## Pneumatic multiple magnetic gripper for steel sheet

**Who needs it, and why**
- Machine builders fit it into press feeders, stackers and welding cells.
- Their sheets are often perforated or cut out, so suction cups leak.

**What it must do**
- Carry a rated payload of 25 kg. Hold 730 N on flat 4 mm steel, about three times that weight.
- Hold at least 250 N on 1 mm steel.
- Resist at least 200 N sideways on dry sheet.
- Pull no more than 0.5 N after release, so that small blanks drop.
- Switch on an air pulse of one second, at 2.5 to 6 bar. There is no electric supply at the gripper.
- Stay gripped or released when the air fails.
- Work at 5 to 70 °C in oil mist.

**Where it must fit**
- At most 135 mm long, 45 mm wide and 110 mm high, with nothing moving outside.
- At most 1.5 kg.
- Customers' brackets are fixed; heights are below the top face:
  - Top: six M5, two rows 20 mm apart, 40.5 mm pitch.
  - One long side: four M5, 40 mm apart, 8 and 65 mm down.
  - One narrow end: M6 pairs, 16 mm apart at 8.1 mm down and 30 mm apart at 68.1 mm down.
- Two G1/8 ports (ISO 228-1) for push-in fittings, both on the other narrow end.
- Our flat position switches must fit later, without dismantling. They are under 3.6 mm high and need a T-slot 5.5 mm wide at the mouth and 6.5 mm inside, with a 1 mm lip.

**Service**
- Surfaces that wear on the sheet show when they are due, and are changed without opening the air spaces.

**Volume and cost**
- 600 a year.
- Cost to make: €280 at most.

The designer's answer:

## What 25 kg asks of each magnet

The payload weighs 25 × 9.81 = 245 N, and the holding target is 730 N. A round unit in a 45 mm wide body can be about 40 mm across, so three fit in 135 mm. Each must then hold 243 N. Two would need 365 N each from the same width.

Three more cases size the rest: breaking a magnet loose at 2.5 bar, containing 6 bar, and hanging the gripper from its narrow end.

## Moving the magnet instead of switching a current

An electromagnet needs a supply and drops the sheet when it fails. A permanent magnet that air moves toward or away from the sheet keeps its state, so I choose that.

One large cylinder could lift all three magnets on a beam. Pulling one magnet out of its poles takes about 70 N, an estimate to be tested. A 28 mm piston gives 616 mm² × 0.25 MPa = 154 N at 2.5 bar, 2.2 times that. For the same margin, one cylinder needs 462 N, or a 49 mm bore, which is wider than the body may be. A beam would also rack when the sheet covers one end only. Each magnet therefore gets its own double-acting piston.

A 25 mm bore would still give 123 N. Its locating spigot, however, would be narrower than the 25.8 mm slot that must pass through it.

## Plates, with short barrels between

A body milled from solid would need three deep bores and undercut switch slots. The cost aim decides against it. An extruded barrel comes with its slots, and 1,800 pieces of 39 mm use only 70 m of profile a year.

The barrels are 6063 aluminium, clamped between a 15 mm top plate and an 18.6 mm lower block. A 9.1 mm base sits below. These three are milled from 6061; steel in the lower two would short the poles. With the gripping elements below, the stack is 99.4 mm high, 121 mm long and 40 mm wide.

Between bore and switch slot the barrel wall is 2.2 mm, and 1.3 mm at the mouths. Hoop stress there is 0.6 × 14.9 / 1.3 = 7 MPa.

## Magnet, tongue and pole shoes

The magnet is 20 × 22 × 10 mm NdFeB, magnetised across its travel. It sits in the piston's flat tongue, 10.4 mm thick, between soft-steel shoes 11.2 mm apart. After 25 mm of stroke its lower edge stands 7.3 mm above the shoes.

Both shoes of a unit are one piece of S235, so no joint between them can leak. A 0.6 mm floor and 0.8 mm end walls join them. At grip these bridges saturate and waste little flux; at release they short the magnet's stray field. At 6 bar the floor bends to about 0.6 × 11.2² / (2 × 0.6²) = 105 MPa, under half of S235's yield.

Side pull on the magnet is the guiding problem. A PTFE band runs at the top of the piston head, and the tongue runs in a 10.5 mm slot in the block, which also stops rotation. At release the tongue still has about 3.6 mm in the slot. The 0.4 mm between tongue and shoe has to cover the play.

## A closed face that still lets the flux out

A non-magnetic cap over the poles would put its thickness as an air gap under both. I use a turned S235 cup with a 0.3 mm floor instead. The floor saturates, and most of the flux goes on into the sheet. A bonded aluminium core backs its middle 17.9 mm.

Behind the floor an oval undercut narrows the poles to about 200 mm² per unit. Each unit needs 243 N plus 26 N to press its tread level. That takes √(2 × 4π×10⁻⁷ × 269 / 0.0002) = 1.8 T, which is near the limit of mild steel. There is little in reserve here.

## Grip sideways, and wear

Bare steel faces would give about 820 × 0.25 = 205 N sideways, hardly above the target. A polyurethane ring therefore surrounds each face and stands 0.3 mm proud. A stiffer ring would grip better but take more off the hold on thin sheet. With assumed friction of 0.25 on steel and 0.7 on the tread, 742 × 0.25 + 78 × 0.7 = 240 N.

The top 0.15 mm of the tread is a separate V pattern. When it has gone, the ring is due. At 1,800 a year plus spares, injection moulding gives tread, wear mark and snap bead in one shot.

The steel face wears too. Each 0.1 mm off it lets a new tread stand 0.1 mm further out, which takes 26 N from the hold. Once the 0.3 mm floor has worn through it is too late: a new tread then stands 0.6 mm proud and leaves about 820 − 2 × 78 = 664 N. Two spots, 3 mm wide and 0.04 mm deep, are therefore laser-engraved in each floor before plating, off the poles. When they have gone, the face is due, and a new tread of nominal height still leaves 820 − 78 × 0.34 / 0.3 = 732 N.

## Air, end stops and holding without air

The upper port feeds a drilling in the top plate, with a 1.5 mm hole to each cylinder. These holes throttle the stroke. The lower port feeds the three chambers through a drilling in the block. There are no cables, and two hoses leave at one end. A 5/2 valve sits on the customer's machine.

Polyurethane pads stop the piston head, so the magnet strikes nothing. At grip the shoes pull the magnet onto its lower pads. At release a 12 mm disc magnet stops 0.6 mm from a steel keeper. It holds with about 13 N against 5 N from the shoes and 0.5 N of weight.

## Screws in the load path

At 6 bar the top plate is pushed up by 3 × 410 N. With 730 N of pull, each of the twelve M4 screws sees 163 N. Below, air on the shoes adds 3 × 468 N to the same pull, or 267 N on average for eight M3 screws. The inner four also hold the middle unit and see about (468 + 243) / 2 = 356 N each. Each ring element hangs on four M3 screws at 61 N. All are small for these threads.

On an end bracket, 730 N acts 60.5 mm out and the M6 pairs are 60 mm apart, which gives about 370 N of tension in each upper screw.

## Bought parts

Magnets, pins, dowels, screws, guide strip, pads and nitrile O-rings are bought. One size, M3 × 12, serves all twenty lower screws.

## Assembly and service

1. Fit dowels, pads and O-rings to the block. Press the other dowels into the base, drop in the shoes, and screw it on from below.
2. Bond and pin each magnet in its piston, all with one polarity. Fit seals and band.
3. Set each tongue into its slot in full view, then slide the barrel over the head.
4. Bond keepers and pads into the top plate, add its O-rings, and fit it with twelve screws. Test for leaks and switching.
5. Bond each steel face and its core into an aluminium carrier, on a flat plate. Screw on these ring elements, which two dowels each key to the poles. Snap on the rings.

A worn ring pulls off. The element behind it comes away with four screws, and the air spaces stay closed.

## Check against the brief

- **25 kg, 730 N on 4 mm:** to be tested with nominal treads at room temperature, missed with the tallest treads and at 70 °C. I expect 820 N less 78 N for the treads, or 742 N. That margin is smaller than the error of the estimate. A new tread may stand 0.45 mm proud, which leaves 820 − 78 × 0.45 / 0.3 = 703 N, and at 70 °C the magnets lose about 6% of their flux, which leaves about 820 × 0.94² − 78 = 647 N even with nominal treads. Before release, the tread height needs a closer tolerance, and the magnets and poles must be enlarged.
- **250 N on 1 mm:** to be tested; 390 − 78 = 312 N expected, or 273 N with the tallest treads. Hold falls quickly on thinner sheet. At 25 kg, 1 mm steel would leave a factor of only 312 / 245 = 1.3, so the rated payload falls with thickness, to a third of the hold that each gripper must reach: 250 / (3 × 9.81) = 8.5 kg on 1 mm. The type label gives 25 kg from 4 mm steel, and 8.5 kg from 1 mm up to there.
- **200 N sideways:** to be tested; about 240 N expected on 4 mm steel with nothing hanging. With 25 kg hanging it is 240 − 245 × 0.25 = 179 N, and on 1 mm steel 312 × 0.25 + 78 × 0.7 = 133 N, both too little. The buyer has yet to say whether the 200 N covers these cases; if so, the magnets must pull harder, and since 1 mm steel is already saturated, the poles must also spread over more of it.
- **0.5 N after release:** to be tested with new rings, missed with worn ones. About 0.2 N with new rings, but up to 0.5 N with worn ones, before the steel's remanence. The stroke must grow before production, by an amount to be tested, and the tongue and its slot with it. The bracket threads stay where they are, so the body screws need shallower holes in the block: only 1.5 mm parts these from the lower M6 pair.
- **One-second pulse, 2.5 to 6 bar:** to be tested; at about 0.5 m/s a stroke should take 0.05 s, plus the time to fill the hoses.
- **State kept without air:** to be tested, on the forces above.
- **5 to 70 °C, oil mist:** to be tested. Nitrile seals and warm-rated magnets are chosen for it.
- **Size:** met, 121 × 40 × 99.4 mm of the 135 × 45 × 110 mm allowed; all motion is inside. The longer stroke has 10.6 mm of height to grow into.
- **Mass:** met. It is specified at 1.22 kg; the pieces add up to about 1.28 kg, against 1.5 kg allowed.
- **Brackets:** met. The lower M6 pair breaks into the corner chamfers and keeps 5.2 mm of closed full thread.
- **Ports:** met, for fittings with a stud of 6.5 mm at most, since the lower port's wall is 6 mm.
- **Switches:** to be tested with a switch. The slot has the stated widths and lip and is at least 3.6 mm deep, but for 0.4 mm corner fillets. Notches in the top plate let the switches in.
- **Wear and service:** met, for rings and steel faces alike: both carry a wear mark, and both are changed with the air spaces closed. The depth of the face's mark rests on the expected 820 N and a nominal tread, so the pull test must confirm it.
- **€280:** not costed. Extruded barrels, repeated units and few screw sizes serve it, but parts and assembly must be priced at 600 a year before release.

One weak spot remains. If one piston runs ahead of the others, it may land at 2.2 m/s, ½ × 0.055 × 2.2² = 0.13 J, close to the 0.15 J that I allow a pair of pads. The longer stroke gives it more run-up, so this landing must be tested. At the same thrust, about 28 mm of stroke uses up the 0.15 J; beyond that, the pads must grow or the 1.5 mm holes shrink.

The larger magnets and poles, the closer tread tolerance and the longer stroke are not in the model yet: it still has the 25 mm stroke, with the tongue, slot and screw holes that go with it.

design.py (build123d, millimetres) builds the pieces and their assembly, and ends with product, the parts list, where each made piece names the folder of its shop programs. Its other words: bodies: what moves as one, the first standing still; joins: how the copies of a body hold; joints: a tree, each at 0 in the pose drawn; flexible: thin and springy; stops: copies that meet at the end of a range; order: each copy with the way it comes from, and how far; show: about six seconds of the product at work; stands: false if it is held, hung or bolted down; mounted: what a wall, door or bench holds; carries: the load of its use; yearly: how many are made in a year; spec: the ratings, loads, sizes and flows of such a product; drives: what moves each axis; tools: tool points with their payload; tolerances: datums, sizes and fits that matter, by piece.

FILE: design.py
"""Pneumatic multiple magnetic gripper: three air-switched permanent magnets in a row, with friction rings.

In the pieces, X runs along the row toward the air ports, Y toward the sensor notches, and Z from the tread to the top plate.
"""
import math

from build123d import *


# Outline
PITCH, WIDTH, CORNER = 40.5, 40, 4.3
LENGTH = 2 * PITCH + WIDTH
UNITS = [(PITCH, 0), (0, 0), (-PITCH, 0)]

# Layers, from the tread up
RING_H, FLANGE_H, LIP_H, WAIST_H, BLOCK_H, BARREL_H, TOP_H = 10.7, 7, 3.1, 6, 18.6, 39, 15
BASE_H = LIP_H + WAIST_H
Z_BASE = RING_H + FLANGE_H
Z_BLOCK = Z_BASE + BASE_H
Z_BARREL = Z_BLOCK + BLOCK_H
Z_TOP = Z_BARREL + BARREL_H
HEIGHT = Z_TOP + TOP_H
WAIST_INSET = 0.5
EDGE, SEAM = 0.2, 0.3  # chamfers round the plates, and at the seams on both sides of the base

# Threads: major diameter, pitch, tap drill
M3, M4, M5, M6 = (3, 0.5, 2.5), (4, 0.7, 3.3), (5, 0.8, 4.2), (6, 1, 5)
G18 = (9.728, 0.907, 8.8)  # G1/8, ISO 228-1
DRILL_POINT, LEAD_IN = 140, 0.3

# Mounting threads and air ports; heights from the tread
TOP_MOUNT_Y, SIDE_MOUNT_X = 10, 20
SIDE_MOUNT_Z, SIDE_MOUNT_RISE = 34.4, 57
END_MOUNT_Z, END_MOUNT_RISE, END_MOUNT_Y_LOW, END_MOUNT_Y_HIGH = 31.3, 60, 15, 8
M5_DEPTH, M5_DRILLED, M6_DEPTH, M6_DRILLED = 8.6, 9.8, 9.5, 11  # to the tap's tip, which leaves 7 and 7.5 of full thread
RELEASE_PORT_Z, GRIP_PORT_Z = 36.3, 91.5
PORT_DEPTH, PORT_DRILLED = 10, 12  # to the tap's tip; both ports take push-in fittings with a stud to ISO 16030, 6.5 long at most
GALLERY_D = 8  # air gallery, as wide as a drill of this reach must be
GRIP_GALLERY, RELEASE_GALLERY = 93, 89
DROP_D, DROP_OFFSET = 1.5, 10  # from the grip gallery into each cylinder: a fixed throttle, so that each piston lands softly on its pads

# Screws
TIE_SQUARE, TIE_CLEAR, TIE_CBORE_D, TIE_CBORE_H = 29, 4.5, 8, 4.6
TIE_LENGTH, TIE_DEPTH, TIE_DRILLED = 55, 7, 9
CARRIER_SQUARE, M3_CLEAR, M3_LENGTH = 32, 3.4, 12
BASE_SCREW_X, BASE_SCREW_Y, BASE_CBORE_D, BASE_CBORE_H = 16.2, 9.6, 5.8, 3.2
BASE_SCREW_DEPTH, BASE_SCREW_DRILLED = 7, 8.5
DOWEL_D, DOWEL_LENGTH, DOWEL_DEPTH, DOWEL_FIT = 3, 8, 4, 0.03  # tight in the upper piece, free in the lower one
DOWEL_DRILL, DOWEL_DRILLED, DOWEL_SLOT, DOWEL_SLOT_H = 2.8, 5.5, 3.8, 4.5  # the second dowel only clocks, in a slot
KEY_X, KEY_HOLE_D, KEY_HOLE_H = 17, 3.1, 4.5  # two dowels key each ring element, so that it seats only with its poles on the shoes

BARREL_W, BARREL_R = 39.6, 6.5
SLOT_X, SLOT_OPENING, SLOT_W, SLOT_LIP, SLOT_FLOOR_R, SLOT_FILLET = 3.35, 5.5, 6.5, 1, 16.2, 0.4
FLUTE_X, FLUTE_R, FLUTE_DEPTH = 12.3, 1, 0.4
VOID_AT, VOID_D = (-8.3, 16.2), 4  # evens out the walls
NOTCH_DEPTH, NOTCH_R = 4.8, 1.1
LABEL_W, LABEL_H, LABEL_R, LABEL_T, LABEL_Z = 13, 22, 1.5, 0.1, 60.5

# Cylinder: double acting, 369 N at 6 bar and 154 N at 2.5 bar; the magnet leaves its shoes at about 70 N
BORE, STROKE = 28, 25
SPIGOT_D, SPIGOT_H = 27.92, 2.8
RECESS_D, RECESS_H = 29.5, 1.2  # for the barrel's O-rings
MOUTH_D, SEAL_LEAD = 29, 30  # the cone into the bore starts outside the piston's O-ring
MOUTH_H = (MOUTH_D - BORE) / 2 / math.tan(math.radians(SEAL_LEAD))
BARREL_SEAL, BASE_SEAL, PISTON_SEAL = (27.5, 1), (28.5, 1.5), (24.5, 2)  # bore and cord
BASE_RECESS_D, BASE_RECESS_H = BASE_SEAL[0] + 2 * BASE_SEAL[1], 1.1  # in the block, over the pole shoe's flange: 20% squeeze
CHAMBER_H = 14.7
GUIDE_D, GUIDE_W, GUIDE_R = 25.8, 10.5, 1.6  # slot that guides the tongue and keeps it from turning
PAD_D, PAD_H, PAD_PROUD, PAD_Y = 6, 2, 0.5, 10
KEEPER_D, KEEPER_H = 12, 4  # flush with its spigot
GLUE = 0.1  # play of a bonded seat

# Piston: the band is at the top, far from the guide slot, so that the tongue's tip strays 0.2 of the 0.4 it has to each shoe
HEAD_D, HEAD_LAND = 27.7, 0.8
SEAL_ROOT, SEAL_GROOVE = 24.7, 2.4
BAND_H, BAND_T, BAND_GROOVE, BAND_PLAY = 2.5, 1.55, 2.6, 0.06  # stock guide strip, and its play in the bore
BAND_ROOT = BORE - BAND_PLAY - 2 * BAND_T
BAND_Z = 2 * HEAD_LAND + SEAL_GROOVE
HEAD_H = BAND_Z + BAND_GROOVE + HEAD_LAND
TONGUE_D, TONGUE_W, TONGUE_L, TONGUE_CHAMFER = 24.1, 10.4, 29.7, 0.5  # clears the shoe's floor even with the pads pressed flat
MAGNET_W, MAGNET_H, MAGNET_T, MAGNET_R, BRIDGE = 20, 22, 10, 2.2, 1.5
PIN_D, PIN_LENGTH, PIN_DRILL_D, PIN_FIT, MAGNET_HOLE = 2.5, 24, 2.3, 0.03, 2.9  # the magnet is bonded centred in its window with elastic adhesive; the cross pin passes it freely and keeps it captive
LATCH_D, LATCH_H, LATCH_SUNK = 12, 6, 0.1  # holding magnet: about 13 N against the shoes' 5 N, which keeps the release position without air
Z_PISTON = Z_BARREL + SPIGOT_H + PAD_PROUD  # underside of the head, at grip
MAGNET_DROP = TONGUE_L - BRIDGE - MAGNET_H / 2

# Pole shoe: the north and the south shoe of one magnet, cut as one airtight cup. Its thin floor and end walls saturate at grip;
# at release they short the raised magnet's stray flux, which leaves the gripper about 0.2 N of pull.
POLE_GAP, SHOE_FLOOR, SHOE_WALL, SHOE_R, SHOE_FILLET = 11.2, 0.6, 0.8, 3.1, 0.5
SHOE_FOOT_D, SHOE_FLATS, SHOE_PLAY, SHOE_WINDOW_R = 30, 28.6, 0.08, 2.1  # the flats clock it in the base
SHOE_D, SHOE_H = 27.7, 20.5
SHOE_FLANGE_D, SHOE_FLANGE_H, SHOE_SEAT_D, SHOE_SEAT_H = 32.6, 1.2, 32.8, 1.3  # O-ring and air press the flange on its seat
SHOE_FOOT_H = BASE_H - SHOE_SEAT_H  # so that it ends flush with the base
SHOE_RIM = SHOE_FOOT_H + SHOE_FLANGE_H

# Contact face: a soft-steel cup whose two crescents extend the poles. The three pull about 820 N on 4 mm steel, 780 N on 2 mm and 390 N on 1 mm.
FACE_D, FACE_FLATS, FACE_SETBACK = 32, 24.2, 0.3
CUP_H = Z_BASE - FACE_SETBACK
CUP_BORE, CUP_FLOOR = 19, 0.3
CUP_NECK_L, CUP_NECK_W, CUP_NECK_H, CUP_NECK_Z = 25.2, 23.4, 1.2, CUP_FLOOR + 0.05  # an oval undercut, just clear of the floor, narrows the poles only at the sheet and spares the webs
CUP_WEB, CUP_BAR, CUP_WEB_R = 1, 0.8, 2.2  # what is left of each flat at the face and at the back, a closed frame
FACE_MARKS, FACE_MARK_D, FACE_MARK_H = [(6, 0), (-6, 0)], 3, 0.04  # engraved wear mark, off the poles: when it is gone, a new tread still leaves about 732 N
COLLAR_D, COLLAR_H = 34, 2
CORE_D, CORE_SUNK, CORE_CHAMFER = CUP_BORE - GLUE, 0.2, 0.5
CORE_H = CUP_H - CUP_FLOOR - CORE_SUNK

# Ring carrier
RELIEF, RELIEF_H, RELIEF_R = 7, 3.5, 3.1
SEAT_D, SEAT_H, NECK_D, NECK_H = 35.2, 4, 34.2, 1.5  # the ring snaps into the neck
CUP_PLAY, COLLAR_PLAY, WINDOW_R = 0.3, 0.6, 1.6
COLLAR_POCKET_H = COLLAR_H + GLUE  # cup and carrier are bonded lying on one flat plate, so their backs are flush

# Friction ring
RING_D, RING_DRAFT, RING_LAND, TREAD_H = 40, 2.5, 1, 0.8
WEAR_H = FACE_SETBACK / 2  # the upper tier is the wear mark: it is gone while the tread still bears half its load
# Scales: angles from the row, then for both tiers the radius to the tip, the tip's radius, and the width at the rim
SCALES = [((41.5, 57.5, 74, 90, 106, 122.5, 138.5), (16.8, 1.4, 4.1), (18.2, 1, 3.2)),
          ((0,), (12.8, 1.8, 6.4), (14.8, 0.9, 5.6)),
          ((-21, 21), (13.9, 1.7, 6.8), (15.6, 1, 5.8))]
RING_CORE_X, RING_CORE_H, RING_CORE_R = 14.2, 3.2, 0.8  # cores out the thick sides
# The skirt is the spring: about 26 N presses each tread level. More would come off the hold on thin sheet; the steel faces give the rest of the 240 N sideways.
RING_SKIRT_H = SEAT_H + 0.4


def square(side):
    return [(x * side / 2, y * side / 2) for x, y in ((1, 1), (-1, 1), (-1, -1), (1, -1))]


def on_units(points, units=UNITS):
    return [(ux + x, uy + y) for ux, uy in units for x, y in points]


TIES = on_units(square(TIE_SQUARE))
CARRIER_SCREWS = on_units(square(CARRIER_SQUARE))
BASE_SCREWS = on_units([(x * BASE_SCREW_X, y * BASE_SCREW_Y) for x, y in square(2)], UNITS[::2])
DOWELS = [(BASE_SCREW_X, BASE_SCREW_Y), (-BASE_SCREW_X, BASE_SCREW_Y)]
KEYS = [(KEY_X, 0), (-KEY_X, 0)]
TOP_MOUNTS = on_units([(0, TOP_MOUNT_Y), (0, -TOP_MOUNT_Y)])
PADS = on_units([(0, PAD_Y), (0, -PAD_Y)])
DROPS = [(PITCH - DROP_OFFSET, 0), (DROP_OFFSET, 0), (DROP_OFFSET - PITCH, 0)]


def side_mounts(z):
    return [Plane((x, -WIDTH / 2, z), z_dir=(0, -1, 0)) for x in (-SIDE_MOUNT_X, SIDE_MOUNT_X)]


def end_mounts(y, z):
    return [Plane((-LENGTH / 2, side * y, z), z_dir=(-1, 0, 0)) for side in (-1, 1)]


def port_face(z):
    return Plane((LENGTH / 2, 0, z), z_dir=(1, 0, 0))


def at_under(points, z):
    """Planes that look down, for holes in an underside."""
    return [Plane((x, y, z), z_dir=(0, 0, -1)) for x, y in points]


def point_height(d):
    return d / 2 / math.tan(math.radians(DRILL_POINT / 2))


class Drilled(BasePartObject):
    """A hole that ends in the drill's point, or flat; it may be tapped, and chamfered at its mouth."""

    def __init__(self, d, depth, thread=0, thread_depth=0, mouth=0, flat=False):
        r = (thread or d) / 2
        outline = [(0, 0), (r + mouth, 0)] + [(r, -mouth)] * bool(mouth)
        if thread:
            outline += [(r, -thread_depth), (d / 2, -thread_depth)]
        outline += [(d / 2, -depth), (0, -depth - (0 if flat else point_height(d)))]
        section = Face(Wire.make_polygon([(x, 0, z) for x, z in outline]))
        super().__init__(Solid.revolve(section, 360, Axis.Z), mode=Mode.SUBTRACT)


def tapped(thread, depth, drilled):
    Drilled(thread[2], drilled, thread[0], depth, LEAD_IN)


def dowel_seat():
    Drilled(DOWEL_D - DOWEL_FIT, DOWEL_DEPTH, mouth=LEAD_IN, flat=True)
    Drilled(DOWEL_DRILL, DOWEL_DRILLED)


def plate_outline(length=LENGTH, inset=0):
    with BuildSketch() as outline:
        Rectangle(length - 2 * inset, WIDTH - 2 * inset)
        chamfer(outline.vertices(), CORNER - inset * (2 - math.sqrt(2)))
    return outline.sketch


def flatted(d, x_size, y_size, radius=0):
    """A circle with two flats."""
    with BuildSketch() as outline:
        Circle(d / 2)
        Rectangle(x_size or 2 * d, y_size or 2 * d, mode=Mode.INTERSECT)
        if radius:
            fillet([v for v in outline.vertices() if abs(v.X) > 0.1 and abs(v.Y) > 0.1], radius)
    return outline.sketch


def shoe_window():
    """The opening in the base for a pole shoe's foot."""
    return flatted(SHOE_FOOT_D + SHOE_PLAY, SHOE_FLATS + SHOE_PLAY, 0, SHOE_WINDOW_R)


def shoe_pocket():
    """The room between the two shoes, which the tongue enters."""
    with BuildSketch() as outline:
        RectangleRounded(SHOE_FLATS - 2 * SHOE_WALL, POLE_GAP, SHOE_R)
    return outline.sketch


def dowel_slot():
    with BuildSketch() as outline:
        SlotOverall(DOWEL_SLOT, DOWEL_D + 2 * DOWEL_FIT)
    return outline.sketch


def neck_outline():
    """The undercut behind a contact face's floor; it is longest toward the poles."""
    with BuildSketch() as outline:
        SlotOverall(CUP_NECK_L, CUP_NECK_W, rotation=90)
    return outline.sketch


def web_cutout():
    """Parts the two poles of a contact face; y runs up from the gripping face."""
    with BuildSketch() as outline, Locations((0, CUP_WEB)):
        RectangleRounded(POLE_GAP, CUP_H - CUP_WEB - CUP_BAR, CUP_WEB_R, align=(Align.CENTER, Align.MIN))
    return outline.sketch


def notch_outline():
    """The way in for a cylinder switch, over the barrel's T-slot."""
    floor = WIDTH / 2 - NOTCH_DEPTH
    with BuildSketch() as outline:
        with Locations((SLOT_X, floor)):
            RectangleRounded(SLOT_W, NOTCH_DEPTH - SLOT_LIP / 2, NOTCH_R, align=(Align.CENTER, Align.MIN))
        with Locations((SLOT_X, floor + NOTCH_DEPTH)):
            Rectangle(SLOT_OPENING, NOTCH_DEPTH)
    return outline.sketch


def barrel_section(bore=BORE):
    half = BARREL_W / 2
    with BuildSketch() as slot:
        with Locations((SLOT_X, half - SLOT_LIP)):
            Rectangle(SLOT_W, half / 2, align=(Align.CENTER, Align.MAX))
        Circle(SLOT_FLOOR_R, mode=Mode.SUBTRACT)
        fillet(slot.vertices(), SLOT_FILLET)
        with Locations((SLOT_X, half)):
            Rectangle(SLOT_OPENING, 4 * SLOT_LIP)
    with BuildSketch() as section:
        RectangleRounded(BARREL_W, BARREL_W, BARREL_R)
        with PolarLocations(0, 4):
            add(slot.sketch, mode=Mode.SUBTRACT)
            with Locations(*[(x, half + FLUTE_R - FLUTE_DEPTH) for x in (-FLUTE_X, FLUTE_X)]):
                Circle(FLUTE_R, mode=Mode.SUBTRACT)
            with Locations(VOID_AT):
                Circle(VOID_D / 2, mode=Mode.SUBTRACT)
        with Locations(*square(TIE_SQUARE)):
            Circle(TIE_CLEAR / 2, mode=Mode.SUBTRACT)
        Circle(bore / 2, mode=Mode.SUBTRACT)
    return section.sketch


def scale_outline(tip, tip_r, rim_w):
    """One scale of the tread: a V with a round tip that points to the ring's middle."""
    rim, centre = RING_D / 2, tip + tip_r
    lean = math.atan2(rim_w / 2, rim - centre) - math.asin(tip_r / math.hypot(rim_w / 2, rim - centre))
    x, y = centre - tip_r * math.sin(lean), tip_r * math.cos(lean)
    with BuildSketch() as outline:
        with BuildLine():
            ThreePointArc((x, y), (tip, 0), (x, -y))
            Polyline((x, -y), (rim, -rim_w / 2), (rim, rim_w / 2), (x, y))
        make_face()
    return outline.sketch


def make_top_plate():
    """Closes the three cylinders; carries the grip port and most of the mounting threads. z = 0 is its underside."""
    with BuildPart() as plate:
        with BuildSketch():
            add(plate_outline())
        extrude(amount=TOP_H)
        chamfer(plate.faces().filter_by(Axis.Z).edges(), EDGE)
        with BuildSketch(), Locations(*UNITS):
            add(notch_outline())
        extrude(amount=TOP_H, mode=Mode.SUBTRACT)
        with BuildSketch(), Locations(*UNITS):
            Circle(SPIGOT_D / 2)
        extrude(amount=-SPIGOT_H)
        chamfer(plate.edges().group_by(Axis.Z)[0], LEAD_IN)
        with Locations(*at_under(UNITS, -SPIGOT_H)):
            Drilled(KEEPER_D + GLUE, KEEPER_H, mouth=LEAD_IN, flat=True)
        with Locations(*at_under(PADS, -SPIGOT_H)):
            Drilled(PAD_D + GLUE, PAD_H - PAD_PROUD, mouth=LEAD_IN, flat=True)
        with Locations(*at_under(DROPS, -SPIGOT_H)):
            Drilled(DROP_D, SPIGOT_H + GRIP_PORT_Z - Z_TOP)
        with Locations((0, 0, TOP_H)):
            with Locations(*TIES):
                Drilled(TIE_CBORE_D, TIE_CBORE_H, mouth=LEAD_IN, flat=True)
                Hole(TIE_CLEAR / 2, TOP_H)
            with Locations(*TOP_MOUNTS):
                tapped(M5, M5_DEPTH, M5_DRILLED)
        with Locations(*side_mounts(SIDE_MOUNT_Z + SIDE_MOUNT_RISE - Z_TOP)):
            tapped(M5, M5_DEPTH, M5_DRILLED)
        with Locations(*end_mounts(END_MOUNT_Y_HIGH, END_MOUNT_Z + END_MOUNT_RISE - Z_TOP)):
            tapped(M6, M6_DEPTH, M6_DRILLED)
        with Locations(port_face(GRIP_PORT_Z - Z_TOP)):
            tapped(G18, PORT_DEPTH, PORT_DRILLED)
            Drilled(GALLERY_D, GRIP_GALLERY)
    return plate.part


def make_barrel():
    """A length of slotted extrusion, bored, with an O-ring recess and a lead-in cone at each end."""
    slope = math.tan(math.radians(SEAL_LEAD))
    sunk = {"align": (Align.CENTER, Align.CENTER, Align.MAX), "mode": Mode.SUBTRACT}
    with BuildPart() as barrel:
        with BuildSketch():
            add(barrel_section())
        extrude(amount=BARREL_H)
        with Locations(Plane.YX, Plane.XY.offset(BARREL_H)):
            Drilled(RECESS_D, RECESS_H, flat=True)
            Cone(RECESS_D / 2, RECESS_D / 2 + LEAD_IN * slope, LEAD_IN, **sunk)
            with Locations((0, 0, -RECESS_H)):
                Cone(BORE / 2, MOUTH_D / 2, MOUTH_H, **sunk)
    return barrel.part


def make_lower_block():
    """Houses the pole shoes, guides the tongues and carries the release port. z = 0 is its underside."""
    top = BLOCK_H + SPIGOT_H
    with BuildPart() as block:
        with BuildSketch():
            add(plate_outline())
        extrude(amount=BLOCK_H)
        chamfer(block.edges().group_by(Axis.Z)[0], SEAM)
        chamfer(block.edges().group_by(Axis.Z)[-1], EDGE)
        with BuildSketch(Plane.XY.offset(BLOCK_H)), Locations(*UNITS):
            Circle(SPIGOT_D / 2)
        extrude(amount=SPIGOT_H)
        with BuildSketch(), Locations(*UNITS):
            add(flatted(GUIDE_D, 0, GUIDE_W, GUIDE_R))
        extrude(amount=top, mode=Mode.SUBTRACT)
        chamfer(block.edges().group_by(Axis.Z)[-1], LEAD_IN)
        with Locations(*at_under(UNITS, 0)):
            Drilled(BASE_RECESS_D, BASE_RECESS_H, flat=True)
        with Locations(*at_under(UNITS, BASE_RECESS_H)):
            Drilled(BORE, CHAMBER_H - BASE_RECESS_H, mouth=LEAD_IN, flat=True)
        with Locations((0, 0, top)), Locations(*PADS):
            Drilled(PAD_D + GLUE, PAD_H - PAD_PROUD, mouth=LEAD_IN, flat=True)
        with Locations((0, 0, BLOCK_H)), Locations(*TIES):
            tapped(M4, TIE_DEPTH, TIE_DRILLED)
        with Locations(*at_under(BASE_SCREWS, 0)):
            tapped(M3, BASE_SCREW_DEPTH, BASE_SCREW_DRILLED)
        with Locations(*at_under(DOWELS, 0)):
            dowel_seat()
        with Locations(*side_mounts(SIDE_MOUNT_Z - Z_BLOCK)):
            tapped(M5, M5_DEPTH, M5_DRILLED)
        with Locations(*end_mounts(END_MOUNT_Y_LOW, END_MOUNT_Z - Z_BLOCK)):
            tapped(M6, M6_DEPTH, M6_DRILLED)
        with Locations(port_face(RELEASE_PORT_Z - Z_BLOCK)):
            tapped(G18, PORT_DEPTH, PORT_DRILLED)
            Drilled(GALLERY_D, RELEASE_GALLERY)
    return block.part


def make_housing_base():
    """Holds the pole shoes against their O-rings in the block, and takes the ring elements. z = 0 is its underside."""
    with BuildPart() as base:
        with BuildSketch():
            add(plate_outline())
        extrude(amount=LIP_H)
        with BuildSketch(Plane.XY.offset(LIP_H)):
            add(plate_outline(inset=WAIST_INSET))
        extrude(amount=WAIST_H)
        chamfer(base.edges().group_by(Axis.Z)[0] + base.edges().group_by(Axis.Z)[-1], SEAM)
        with Locations((0, 0, BASE_H)), Locations(*UNITS):
            Drilled(SHOE_SEAT_D, SHOE_SEAT_H, flat=True)
        with BuildSketch(), Locations(*UNITS):
            add(shoe_window())
        extrude(amount=SHOE_FOOT_H, mode=Mode.SUBTRACT)
        chamfer(base.edges(Select.LAST).group_by(Axis.Z)[-1], LEAD_IN)
        with Locations(*at_under(on_units(KEYS), 0)):
            dowel_seat()
        with Locations(*at_under(CARRIER_SCREWS, 0)):
            Drilled(M3[0], BASE_H, mouth=LEAD_IN)  # tapped through
        with Locations(*at_under(BASE_SCREWS, 0)):
            Drilled(BASE_CBORE_D, BASE_CBORE_H, flat=True)
            Drilled(M3_CLEAR, BASE_H)
        with Locations((*DOWELS[0], BASE_H)):
            Drilled(DOWEL_D + DOWEL_FIT, BASE_H, mouth=LEAD_IN)
        with BuildSketch(Plane.XY.offset(BASE_H)), Locations(DOWELS[1]):
            add(dowel_slot())
        extrude(amount=-DOWEL_SLOT_H, mode=Mode.SUBTRACT)
        chamfer(base.edges(Select.LAST).group_by(Axis.Z)[-1], LEAD_IN)
    return base.part


def make_pole_shoe():
    """Soft steel that leads the magnet's flux down to the contact face, and closes the release chamber. z = 0 is its foot."""
    standing = (Align.CENTER, Align.CENTER, Align.MIN)
    with BuildPart() as shoe:
        with BuildSketch():
            add(flatted(SHOE_FOOT_D, SHOE_FLATS, 0))
        extrude(amount=SHOE_FOOT_H)
        chamfer(shoe.edges().group_by(Axis.Z)[0], LEAD_IN)
        with Locations((0, 0, SHOE_FOOT_H)):
            Cylinder(SHOE_FLANGE_D / 2, SHOE_FLANGE_H, align=standing)
        with BuildSketch(Plane.XY.offset(SHOE_FLOOR)):
            add(shoe_pocket())
        extrude(amount=SHOE_RIM, mode=Mode.SUBTRACT)
        fillet(shoe.edges(Select.LAST).group_by(Axis.Z)[0], SHOE_FILLET)
        with BuildSketch(Plane.XY.offset(SHOE_RIM)):
            Circle(SHOE_D / 2)
            Rectangle(SHOE_FLANGE_D, POLE_GAP, mode=Mode.SUBTRACT)
        extrude(amount=SHOE_H - SHOE_RIM)
        chamfer(shoe.edges().group_by(Axis.Z)[-1], LEAD_IN)
    return shoe.part


def make_piston():
    """A grooved head with a flat tongue that frames the magnet. z = 0 is the head's underside."""
    with BuildPart() as piston:
        Cylinder(HEAD_D / 2, HEAD_H, align=(Align.CENTER, Align.CENTER, Align.MIN))
        chamfer(piston.edges().filter_by(GeomType.CIRCLE), LEAD_IN)
        Cylinder(TONGUE_D / 2, TONGUE_L, align=(Align.CENTER, Align.CENTER, Align.MAX))
        chamfer(piston.edges().group_by(Axis.Z)[0], TONGUE_CHAMFER)
        with BuildSketch(Plane.XZ):
            with Locations((BAND_ROOT / 2, BAND_Z)):
                Rectangle(BORE, BAND_GROOVE, align=Align.MIN)
            with Locations((SEAL_ROOT / 2, HEAD_LAND)):
                Rectangle(BORE, SEAL_GROOVE, align=Align.MIN)
        revolve(axis=Axis.Z, mode=Mode.SUBTRACT)
        with BuildSketch(), PolarLocations(0, 2), Locations((0, TONGUE_W / 2)):
            Rectangle(BORE, BORE, align=(Align.CENTER, Align.MIN))
        extrude(amount=-TONGUE_L, mode=Mode.SUBTRACT)
        chamfer(piston.edges().group_by(Axis.Z)[0].filter_by(Axis.X), LEAD_IN)
        with BuildSketch(Plane.XZ), Locations((0, -MAGNET_DROP)):
            RectangleRounded(MAGNET_W + GLUE, MAGNET_H + GLUE, MAGNET_R)
        extrude(amount=TONGUE_W, both=True, mode=Mode.SUBTRACT)
        chamfer(piston.edges(Select.LAST).group_by(Axis.Y)[-1], LEAD_IN)
        with Locations(Plane((TONGUE_D / 2, 0, -MAGNET_DROP), z_dir=(1, 0, 0))):
            Drilled(PIN_D - PIN_FIT, TONGUE_D, mouth=LEAD_IN)
        with Locations((0, 0, HEAD_H)):
            Drilled(LATCH_D + GLUE, LATCH_H + LATCH_SUNK, mouth=LEAD_IN, flat=True)
    return piston.part


def make_keeper():
    """A steel slug that the holding magnet clings to in the release position."""
    with BuildPart() as keeper:
        Cylinder(KEEPER_D / 2, KEEPER_H, align=(Align.CENTER, Align.CENTER, Align.MIN))
        chamfer(keeper.edges().group_by(Axis.Z)[-1], LEAD_IN)
    return keeper.part


def make_contact_face():
    """z = 0 is the gripping face. Floor, webs and bars are thin, so that they saturate and the flux enters the sheet."""
    with BuildPart() as cup:
        Cylinder(FACE_D / 2, CUP_H, align=(Align.CENTER, Align.CENTER, Align.MIN))
        chamfer(cup.edges().group_by(Axis.Z)[0], LEAD_IN)
        with BuildSketch(Plane.XY.offset(CUP_H)):
            Circle(COLLAR_D / 2)
        extrude(amount=-COLLAR_H)
        with Locations((0, 0, CUP_H)):
            Drilled(CUP_BORE, CUP_H - CUP_FLOOR, mouth=LEAD_IN, flat=True)
        with BuildSketch(Plane.XY.offset(CUP_NECK_Z)):
            add(neck_outline())
        extrude(amount=CUP_NECK_H, mode=Mode.SUBTRACT)
        with BuildSketch():
            Rectangle(FACE_FLATS, WIDTH)
        extrude(amount=CUP_H, mode=Mode.INTERSECT)
        with BuildSketch(Plane.YZ):
            add(web_cutout())
        extrude(amount=FACE_FLATS, both=True, mode=Mode.SUBTRACT)
        with Locations(*at_under(FACE_MARKS, 0)):
            Drilled(FACE_MARK_D, FACE_MARK_H, flat=True)
    return cup.part


def make_face_core():
    """A non-magnetic plug that backs the cup's thin floor."""
    with BuildPart() as core:
        Cylinder(CORE_D / 2, CORE_H, align=(Align.CENTER, Align.CENTER, Align.MIN))
        chamfer(core.edges().group_by(Axis.Z)[0], CORE_CHAMFER)
    return core.part


def make_ring_carrier():
    """Holds the contact face against the pole shoes and seats the ring. z = 0 is the flange's underside."""
    with BuildPart() as carrier:
        with BuildSketch():
            add(plate_outline(WIDTH))
        extrude(amount=FLANGE_H)
        chamfer(carrier.edges().group_by(Axis.Z)[0], EDGE)
        chamfer(carrier.edges().group_by(Axis.Z)[-1], SEAM)
        with BuildSketch(), Locations(*square(WIDTH)):
            RectangleRounded(2 * RELIEF, 2 * RELIEF, RELIEF_R)
        extrude(amount=RELIEF_H, mode=Mode.SUBTRACT)
        with BuildSketch():
            Circle(NECK_D / 2)
        extrude(amount=-NECK_H)
        with BuildSketch(Plane.XY.offset(-NECK_H)):
            Circle(SEAT_D / 2)
        extrude(amount=NECK_H - SEAT_H)
        chamfer(carrier.edges().group_by(Axis.Z)[0], LEAD_IN)
        with BuildSketch(Plane.XY.offset(FLANGE_H)):
            add(flatted(FACE_D + CUP_PLAY, FACE_FLATS + CUP_PLAY, 0, WINDOW_R))
        extrude(amount=-FLANGE_H - SEAT_H, mode=Mode.SUBTRACT)
        with BuildSketch(Plane.XY.offset(FLANGE_H)):
            add(flatted(COLLAR_D + COLLAR_PLAY, FACE_FLATS + COLLAR_PLAY, 0, WINDOW_R))
        extrude(amount=-COLLAR_POCKET_H, mode=Mode.SUBTRACT)
        chamfer(carrier.faces().sort_by(Axis.Z)[-1].inner_wires()[0].edges(), LEAD_IN)
        with Locations((0, 0, FLANGE_H)):
            with Locations(*square(CARRIER_SQUARE)):
                Hole(M3_CLEAR / 2, FLANGE_H)
            with Locations(*KEYS):
                Drilled(KEY_HOLE_D, KEY_HOLE_H, mouth=LEAD_IN)
    return carrier.part


def make_friction_ring():
    """Polyurethane, 55 Shore A. z = 0 is the top of the tread; a bead at the back snaps behind the carrier's seat."""
    lean = math.tan(math.radians(RING_DRAFT))
    seat, land = RING_H - RING_SKIRT_H, RING_H - RING_LAND
    with BuildPart() as ring:
        with BuildSketch(Plane.XY.offset(TREAD_H)):
            Circle(RING_D / 2)
        extrude(amount=RING_H - TREAD_H)
        for tier, (z, height) in enumerate(((WEAR_H, TREAD_H - WEAR_H), (0, WEAR_H))):
            with BuildSketch(Plane.XY.offset(z)):
                for angles, *tiers in SCALES:
                    with Locations(*[Rot(0, 0, a + half) for a in angles for half in (0, 180)]):
                        add(scale_outline(*tiers[tier]))
            extrude(amount=height)
        with BuildSketch(Plane.XZ):
            Polygon((0, 0), (RING_D / 2 - lean * land, 0), (RING_D / 2, land), (RING_D / 2, RING_H), (0, RING_H), align=None)
        revolve(axis=Axis.Z, mode=Mode.INTERSECT)
        with BuildSketch():
            add(flatted(FACE_D, FACE_FLATS, 0))
        extrude(amount=seat, mode=Mode.SUBTRACT)
        with BuildSketch(Plane.XZ):
            Polygon((0, seat), (SEAT_D / 2, seat), (SEAT_D / 2, RING_H - NECK_H), (NECK_D / 2, RING_H - NECK_H),
                    (NECK_D / 2, RING_H - NECK_H / 2), (SEAT_D / 2, RING_H), (0, RING_H), align=None)
        revolve(axis=Axis.Z, mode=Mode.SUBTRACT)
        with BuildSketch(Plane.XY.offset(seat)) as cores:
            Circle(NECK_D / 2)
            Rectangle(2 * RING_CORE_X, RING_D, mode=Mode.SUBTRACT)
            fillet([v for v in cores.vertices() if abs(v.Y) > 1], RING_CORE_R)
        extrude(amount=-RING_CORE_H, mode=Mode.SUBTRACT)
    return ring.part


def make_cap_screw(d, length, head_d, key):
    """ISO 4762."""
    with BuildPart() as screw:
        Cylinder(head_d / 2, d, align=(Align.CENTER, Align.CENTER, Align.MIN))
        chamfer(screw.edges().group_by(Axis.Z)[-1], d / 10)
        Cylinder(d / 2, length, align=(Align.CENTER, Align.CENTER, Align.MAX))
        chamfer(screw.edges().group_by(Axis.Z)[0], 0.12 * d)
        with BuildSketch(Plane.XY.offset(d)):
            RegularPolygon(key / 2, 6, major_radius=False)
        extrude(amount=-0.55 * d, mode=Mode.SUBTRACT)
    return screw.part


def make_disc(d, height, edge=0):
    """Dowels, pads and disc magnets."""
    with BuildPart() as disc:
        Cylinder(d / 2, height, align=(Align.CENTER, Align.CENTER, Align.MIN))
        if edge:
            chamfer(disc.edges().filter_by(GeomType.CIRCLE), edge)
    return disc.part


def make_o_ring(bore, cord):
    # Round as sold, not squeezed as fitted
    with BuildPart() as ring:
        Torus((bore + cord) / 2, cord / 2)
    return ring.part


def make_guide_band():
    """Split, so that it opens over the piston's land."""
    with BuildPart() as band:
        with BuildSketch():
            Circle(BAND_ROOT / 2 + BAND_T)
            Circle(BAND_ROOT / 2, mode=Mode.SUBTRACT)
            Rectangle(BORE, 1, align=(Align.MIN, Align.CENTER), mode=Mode.SUBTRACT)
        extrude(amount=BAND_H)
    return band.part


def make_main_magnet():
    """Ordered to size with round corners and a cross hole, and magnetised along Y."""
    with BuildPart() as magnet:
        with BuildSketch(Plane.XZ):
            RectangleRounded(MAGNET_W, MAGNET_H, MAGNET_R)
        extrude(amount=MAGNET_T / 2, both=True)
        chamfer(magnet.faces().filter_by(Axis.Y).edges(), LEAD_IN)
        with Locations(Plane.YZ.offset(MAGNET_W / 2)):
            Hole(MAGNET_HOLE / 2, MAGNET_W)
    return magnet.part


def make_type_label():
    with BuildPart() as label:
        with BuildSketch(Plane.YZ):
            RectangleRounded(LABEL_W, LABEL_H, LABEL_R)
        extrude(amount=LABEL_T)
    return label.part


POSE = Pos(0, 0, LENGTH / 2) * Rot(0, -90, 0)
TO_FACE, TO_TOP, TO_PORTS = [1, 0, 0], [-1, 0, 0], [0, 0, 1]
FLIP = Rot(180, 0, 0)


def places(points, z):
    return [POSE * Pos(x, y, z) for x, y in points]


def spot(x, y, z):
    return [round(v, 3) for v in (POSE * Pos(x, y, z)).position]

if __name__ == "__main__":
    barrel, pole_shoe, piston, keeper = make_barrel(), make_pole_shoe(), make_piston(), make_keeper()
    contact_face, face_core, ring_carrier, friction_ring = make_contact_face(), make_face_core(), make_ring_carrier(), make_friction_ring()
    body_screw, m3_screw = make_cap_screw(M4[0], TIE_LENGTH, 7, 3), make_cap_screw(M3[0], M3_LENGTH, 5.5, 2.5)
    dowel, magnet_pin, end_pad = make_disc(DOWEL_D, DOWEL_LENGTH, 0.3), make_disc(PIN_D, PIN_LENGTH, 0.25), make_disc(PAD_D, PAD_H)
    main_magnet, holding_magnet, guide_band = make_main_magnet(), make_disc(LATCH_D, LATCH_H, 0.2), make_guide_band()
    barrel_seal, base_seal, piston_seal = make_o_ring(*BARREL_SEAL), make_o_ring(*BASE_SEAL), make_o_ring(*PISTON_SEAL)
    assembly = Compound(children=[
        POSE * Pos(0, 0, Z_BASE) * make_housing_base(),  # Housing base-1
        POSE * Pos(0, 0, Z_BLOCK) * make_lower_block(),  # Lower block-1
        POSE * Pos(0, 0, Z_TOP) * make_top_plate(),  # Top plate-1
        *[p * barrel for p in places(UNITS, Z_BARREL)],  # Barrel
        *[p * pole_shoe for p in places(UNITS, Z_BASE)],  # Pole shoe
        *[p * piston for p in places(UNITS, Z_PISTON)],  # Piston
        *[p * main_magnet for p in places(UNITS, Z_PISTON - MAGNET_DROP)],  # Main magnet
        *[p * Pos(-PIN_LENGTH / 2, 0, 0) * Rot(0, 90, 0) * magnet_pin for p in places(UNITS, Z_PISTON - MAGNET_DROP)],  # Magnet pin
        *[p * holding_magnet for p in places(UNITS, Z_PISTON + HEAD_H - LATCH_SUNK - LATCH_H)],  # Holding magnet
        *[p * guide_band for p in places(UNITS, Z_PISTON + BAND_Z + (BAND_GROOVE - BAND_H) / 2)],  # Guide band
        *[p * piston_seal for p in places(UNITS, Z_PISTON + HEAD_LAND + SEAL_GROOVE / 2)],  # Piston seal
        *[p * keeper for p in places(UNITS, Z_TOP - SPIGOT_H)],  # Keeper
        *[p * end_pad for p in places(PADS, Z_PISTON - PAD_H)],  # End pad
        *[p * end_pad for p in places(PADS, Z_TOP - SPIGOT_H - PAD_PROUD)],  # End pad
        *[p * barrel_seal for p in places(UNITS, Z_BARREL + RECESS_H / 2)],  # Barrel seal
        *[p * barrel_seal for p in places(UNITS, Z_TOP - RECESS_H / 2)],  # Barrel seal
        *[p * base_seal for p in places(UNITS, (Z_BASE + SHOE_RIM + Z_BLOCK + BASE_RECESS_H) / 2)],  # Base seal
        *[p * dowel for p in places(DOWELS, Z_BLOCK + DOWEL_DEPTH - DOWEL_LENGTH)],  # Dowel
        *[p * dowel for p in places(on_units(KEYS), Z_BASE + DOWEL_DEPTH - DOWEL_LENGTH)],  # Dowel
        *[p * FLIP * m3_screw for p in places(BASE_SCREWS, Z_BASE + BASE_CBORE_H)],  # Base screw, thread lock
        *[p * body_screw for p in places(TIES, HEIGHT - TIE_CBORE_H)],  # Body screw
        *[p * contact_face for p in places(UNITS, FACE_SETBACK)],  # Contact face
        *[p * face_core for p in places(UNITS, FACE_SETBACK + CUP_FLOOR)],  # Face core
        *[p * ring_carrier for p in places(UNITS, RING_H)],  # Ring carrier
        *[p * FLIP * m3_screw for p in places(CARRIER_SCREWS, RING_H + RELIEF_H)],  # Carrier screw, thread lock
        *[p * friction_ring for p in places(UNITS, 0)],  # Friction ring
        POSE * Pos(PITCH + BARREL_W / 2, LABEL_W / 2, LABEL_Z) * make_type_label(),  # Type label-1
    ])


def copies(name, first, last):
    return [f"{name}-{n}" for n in range(first, last + 1)]


def put(names, way, travel):
    return {"put": names, "from": way, "travel": travel}


def port_thread(z, depth):
    return {"male": False, "d": G18[0], "pitch": G18[1], "from": [LENGTH / 2, 0, z], "to": [LENGTH / 2 - depth, 0, z]}


AXES = (1, 2, 3)
BAR, PAYLOAD_KG, HOLDING_FORCE = 6, 25, 730
THRUST = round(BAR / 10 * math.pi * BORE ** 2 / 4)
ALUMINIUM = {"material": "aluminium 6061-T6", "finish": "anodised aluminium"}
SOFT_STEEL = {"material": "mild steel S235", "finish": "nickel"}
NITRILE = {"material": "rubber NBR", "finish": "black rubber"}

# Supply: air at 2.5 to 6 bar from an outside 5/2 valve. The upper port grips, the lower one releases; there is nothing electric.
product = {
    "name": "Pneumatic multiple magnetic gripper",
    "yearly": 600,
    "pieces": {
        "Top plate": {"folder": "top_plate", **ALUMINIUM, "threads": [port_thread(GRIP_PORT_Z - Z_TOP, PORT_DEPTH)]},
        "Lower block": {"folder": "lower_block", **ALUMINIUM, "threads": [port_thread(RELEASE_PORT_Z - Z_BLOCK, (WIDTH - BORE) / 2)]},
        "Housing base": {"folder": "housing_base", **ALUMINIUM},
        "Barrel": {"folder": "barrel", **ALUMINIUM, "material": "aluminium 6063-T6"},
        "Ring carrier": {"folder": "ring_carrier", **ALUMINIUM},
        "Piston": {"folder": "piston", **ALUMINIUM, "finish": "hard anodised aluminium"},
        "Pole shoe": {"folder": "pole_shoe", **SOFT_STEEL},
        "Contact face": {"folder": "contact_face", **SOFT_STEEL},
        "Face core": {"folder": "face_core", **ALUMINIUM},
        "Keeper": {"folder": "keeper", **SOFT_STEEL},
        "Friction ring": {"folder": "friction_ring", "material": "TPU", "finish": "black rubber"},
        "Main magnet": {"bought": f"NdFeB block magnet N50M {MAGNET_W} x {MAGNET_H} x {MAGNET_T}, cross hole {MAGNET_HOLE}", "finish": "nickel", "grams": 32},
        "Magnet pin": {"bought": f"ISO2338 {PIN_D}x{PIN_LENGTH}", "material": "stainless steel 316", "finish": "stainless steel"},  # not magnetic
        "Holding magnet": {"bought": f"MAGNET {LATCH_D}x{LATCH_H}", "finish": "nickel"},  # NdFeB N42H, for service at 70 C
        "Guide band": {"bought": f"piston guide strip {BAND_H} x {BAND_T}, filled PTFE, cut for a {BORE} bore", "material": "PTFE", "finish": "brown plastic", "grams": 0.7, "flexible": True},
        "Piston seal": {"bought": "ORING {}x{}".format(*PISTON_SEAL), **NITRILE},
        "Barrel seal": {"bought": "ORING {}x{}".format(*BARREL_SEAL), **NITRILE},
        "Base seal": {"bought": "ORING {}x{}".format(*BASE_SEAL), **NITRILE},
        "End pad": {"bought": f"polyurethane bumper disc {PAD_D} x {PAD_H}, 90 Shore A", "material": "TPU", "finish": "yellow plastic", "grams": 0.07},
        "Dowel": {"bought": f"ISO2338 {DOWEL_D}x{DOWEL_LENGTH}"},
        "Body screw": {"bought": f"ISO4762 M4x{TIE_LENGTH}", "material": "stainless steel 304", "finish": "stainless steel"},
        "Base screw, thread lock": {"bought": f"ISO4762 M3x{M3_LENGTH}", "finish": "zinc steel"},
        "Carrier screw, thread lock": {"bought": f"ISO4762 M3x{M3_LENGTH}", "finish": "zinc steel"},
        "Type label": {"bought": f"self-adhesive polyester label {LABEL_H} x {LABEL_W}, printed with the payload: {PAYLOAD_KG} kg from 4 mm steel, 8.5 kg from 1 mm", "material": "PET", "finish": "white plastic", "grams": 0.04},
    },
    "bodies": {"housing": ["Lower block-1"],
               **{f"piston {n}": [f"{name}-{n}" for name in ("Piston", "Main magnet", "Magnet pin", "Holding magnet", "Guide band", "Piston seal")] for n in AXES}},
    "joins": [
        *[[pin, "Lower block-1", "press"] for pin in copies("Dowel", 1, 2)],
        *[[pin, "Housing base-1", "press"] for pin in copies("Dowel", 3, 8)],
        *[[f"Magnet pin-{n}", f"Piston-{n}", "press"] for n in AXES],
        *[[pad, "Lower block-1", "glue"] for pad in copies("End pad", 1, 6)],
        *[[part, "Top plate-1", "glue"] for part in copies("End pad", 7, 12) + copies("Keeper", 1, 3)],
        *[[f"{magnet}-{n}", f"Piston-{n}", "glue"] for magnet in ("Main magnet", "Holding magnet") for n in AXES],
        *[[f"{part}-{n}", f"Contact face-{n}", "glue"] for part in ("Face core", "Ring carrier") for n in AXES],
        *[[f"Friction ring-{n}", f"Ring carrier-{n}", "snap"] for n in AXES],
        ["Type label-1", "Barrel-1", "glue"],
    ],
    "joints": [{"name": f"piston {n}", "type": "slide", "on": "housing", "moves": f"piston {n}", "at": spot(x, y, Z_PISTON + HEAD_H / 2),
                "axis": TO_TOP, "range": [0, STROKE]} for n, (x, y) in zip(AXES, UNITS)],
    # Each end stop is a pair of pads, of which one is named
    "stops": [{"joint": f"piston {n}", "at": at, "between": [f"Piston-{n}", f"End pad-{2 * n + first}"]} for n in AXES for at, first in ((0, 0), (STROKE, 6))],
    # One valve drives all three pistons, at about this speed on 6/4 hose. Without air, the shoes hold them at grip and the keepers at release
    "drives": [{"joint": f"piston {n}", "by": [f"Barrel-{n}", f"Piston-{n}"], "rated": THRUST, "peak": THRUST, "speed": 500} for n in AXES],
    # The three faces share the payload, which is a third of the holding force on 4 mm steel
    "tools": [{"on": "Contact face-2", "at": spot(0, 0, FACE_SETBACK), "payload_kg": PAYLOAD_KG}],
    "order": [
        {"put": ["Lower block-1"]},
        put(copies("Dowel", 1, 2), TO_FACE, 10),
        put(copies("End pad", 1, 6), TO_TOP, 10),
        put(copies("Base seal", 1, 3), TO_FACE, 10),
        {"group": "base", "steps": [{"put": ["Housing base-1"]}, put(copies("Dowel", 3, 8), TO_FACE, 10), put(copies("Pole shoe", 1, 3), TO_TOP, 15)]},
        put(["@base"], TO_FACE, 20),
        put(copies("Base screw, thread lock", 1, 8), TO_FACE, 20),
        put(copies("Barrel seal", 1, 3), TO_TOP, 10),
        # Each piston is held by its head and set into its slot in full view; the barrels then go over the heads.
        *[step for n in AXES for step in (
            {"group": f"piston {n}", "steps": [
                {"put": [f"Piston-{n}"]},
                put([f"Main magnet-{n}"], [0, 1, 0], 20),
                put([f"Magnet pin-{n}"], TO_PORTS, 30),
                put([f"Holding magnet-{n}"], TO_TOP, 10),
                put([f"Piston seal-{n}"], TO_TOP, 10),
                put([f"Guide band-{n}"], TO_TOP, 10)]},
            put([f"@piston {n}"], TO_TOP, 35))],
        put(copies("Barrel", 1, 3), TO_TOP, 15),
        {"group": "cover", "steps": [{"put": ["Top plate-1"]}, put(copies("Keeper", 1, 3), TO_FACE, 10), put(copies("End pad", 7, 12), TO_FACE, 10),
                                     put(copies("Barrel seal", 4, 6), TO_FACE, 10)]},
        put(["@cover"], TO_TOP, 15),
        put(copies("Body screw", 1, 12), TO_TOP, 65),
        *[step for n in AXES for step in (
            {"group": f"element {n}", "steps": [{"put": [f"Ring carrier-{n}"]}, put([f"Contact face-{n}"], TO_TOP, 25), put([f"Face core-{n}"], TO_TOP, 25)]},
            put([f"@element {n}"], TO_FACE, 20),
            put(copies("Carrier screw, thread lock", 4 * n - 3, 4 * n), TO_FACE, 30))],
        put(copies("Friction ring", 1, 3), TO_FACE, 15),
        put(["Type label-1"], TO_PORTS, 10),
    ],
    "show": [{"move": {f"piston {n}": at for n in AXES}, "seconds": 1.5} for at in (STROKE, 0, STROKE, 0)],
    "carries": [{"on": copies("Contact face", 1, 3), "newtons": HOLDING_FORCE, "way": TO_FACE}],
    "tolerances": {
        "Barrel": {"general": "ISO 2768-mK", "datums": [[SLOT_FLOOR_R, SLOT_X, 0], [BORE / 2, 0, BARREL_H / 2]],
                   "features": [{"at": [BORE / 2, 0, BARREL_H / 2], "size": "H8", "ra": 0.8}, {"at": [SLOT_FLOOR_R, SLOT_X, BARREL_H], "place": 0.025}]},
        # The band's play and the tongue's in its slot keep the tongue off the shoes.
        "Piston": {"general": "ISO 2768-mK", "datums": [[0, PAD_Y, 0], [BAND_ROOT / 2, 0, BAND_Z + BAND_GROOVE / 2]],
                   "features": [{"at": [BAND_ROOT / 2, 0, BAND_Z + BAND_GROOVE / 2], "size": "h8"}, {"at": [SEAL_ROOT / 2, 0, HEAD_LAND + SEAL_GROOVE / 2], "size": "h9", "ra": 0.8},
                                *[{"at": [0, side * TONGUE_W / 2, -BRIDGE], "place": 0.02} for side in (-1, 1)]]},
        "Lower block": {"general": "ISO 2768-mK", "datums": [[PITCH / 2, 0, 0], [SPIGOT_D / 2, 0, BLOCK_H + SPIGOT_H / 2]],
                        "features": [*[{"at": [x, side * GUIDE_W / 2, BLOCK_H], "place": 0.02} for x, _ in UNITS for side in (-1, 1)],
                                     *[{"at": [x, (BORE + LEAD_IN + BASE_RECESS_D) / 4, BASE_RECESS_H], "place": 0.05, "ra": 1.6} for x, _ in UNITS]]},
        # The shoes end flush with the base, and the three faces must meet a thick sheet together.
        "Housing base": {"general": "ISO 2768-mK", "datums": [[PITCH / 2, 0, 0], [0, (SHOE_FOOT_D + SHOE_PLAY) / 2, SHOE_FOOT_H / 2]],
                         "features": [{"at": [PITCH / 2, 0, BASE_H], "place": 0.03},
                                      *[feature for x, _ in UNITS for feature in ({"at": [x, (SHOE_FOOT_D + SHOE_SEAT_D) / 4, SHOE_FOOT_H], "place": 0.02},
                                                                                  {"at": [x, (SHOE_FOOT_D + SHOE_PLAY) / 2, SHOE_FOOT_H / 2], "size": "H8"})]]},
        "Pole shoe": {"general": "ISO 2768-mK", "datums": [[0, (SHOE_FOOT_D + SHOE_FLANGE_D) / 4, SHOE_FOOT_H], [0, SHOE_FOOT_D / 2, SHOE_FOOT_H / 2]],
                      "features": [{"at": [0, SHOE_FOOT_D / 2, SHOE_FOOT_H / 2], "size": "h8"}, {"at": [0, 0, 0], "place": 0.01},
                                   {"at": [0, SHOE_FOOT_D / 2, SHOE_RIM], "place": 0.03, "ra": 1.6},
                                   *[{"at": [0, side * POLE_GAP / 2, BASE_H], "place": 0.03} for side in (-1, 1)]]},
        "Contact face": {"general": "ISO 2768-mK", "datums": [[0, (CUP_BORE + FACE_D) / 4, CUP_H], [0, FACE_D / 2, CUP_H / 2]],
                         "features": [{"at": [0, 0, 0], "place": 0.02}]},
        # A new tread stands 0.15 to 0.45 proud of the face, never less than its wear mark.
        "Ring carrier": {"general": "ISO 2768-mK", "datums": [[KEY_X, PAD_Y, FLANGE_H], [0, SEAT_D / 2, -(NECK_H + SEAT_H) / 2]],
                         "features": [{"at": [0, (SEAT_D + RING_D) / 4, 0], "place": 0.03}]},
        "Friction ring": {"general": "ISO 2768-mK", "datums": [[0, (SEAT_D + RING_D) / 4, RING_H]],
                          "features": [{"at": [(SEAT_D + RING_D) / 4, 0, 0], "place": 0.1}]},
    },
    "stands": False,
    "mounted": ["Top plate-1"],
    "spec": {
        "size": [HEIGHT, WIDTH, LENGTH],
        "grams": 1220,
        "celsius": [5, 70],
        "mates": [["Top plate-1", "G1/8"], ["Lower block-1", "G1/8"], ["Top plate-1", "M5"], ["Lower block-1", "M5"], ["Top plate-1", "M6"], ["Lower block-1", "M6"]],
        "loads": [{"in": name, "bar": BAR} for name in copies("Barrel", 1, 3)],
        # Each passage ends in the three cylinders and vents through its own port; "out" is the farthest cylinder
        "flows": [{"of": "air", "bar": BAR, "in": spot(LENGTH / 2 - 2, 0, GRIP_PORT_Z), "out": spot(-PITCH, 0, Z_TOP - 10), "bore": DROP_D},
                  {"of": "air", "bar": BAR, "in": spot(LENGTH / 2 - 2, 0, RELEASE_PORT_Z), "out": spot(-PITCH, PAD_Y, (Z_BASE + SHOE_H + Z_BLOCK + CHAMBER_H) / 2), "bore": 1.5}],
    },
}
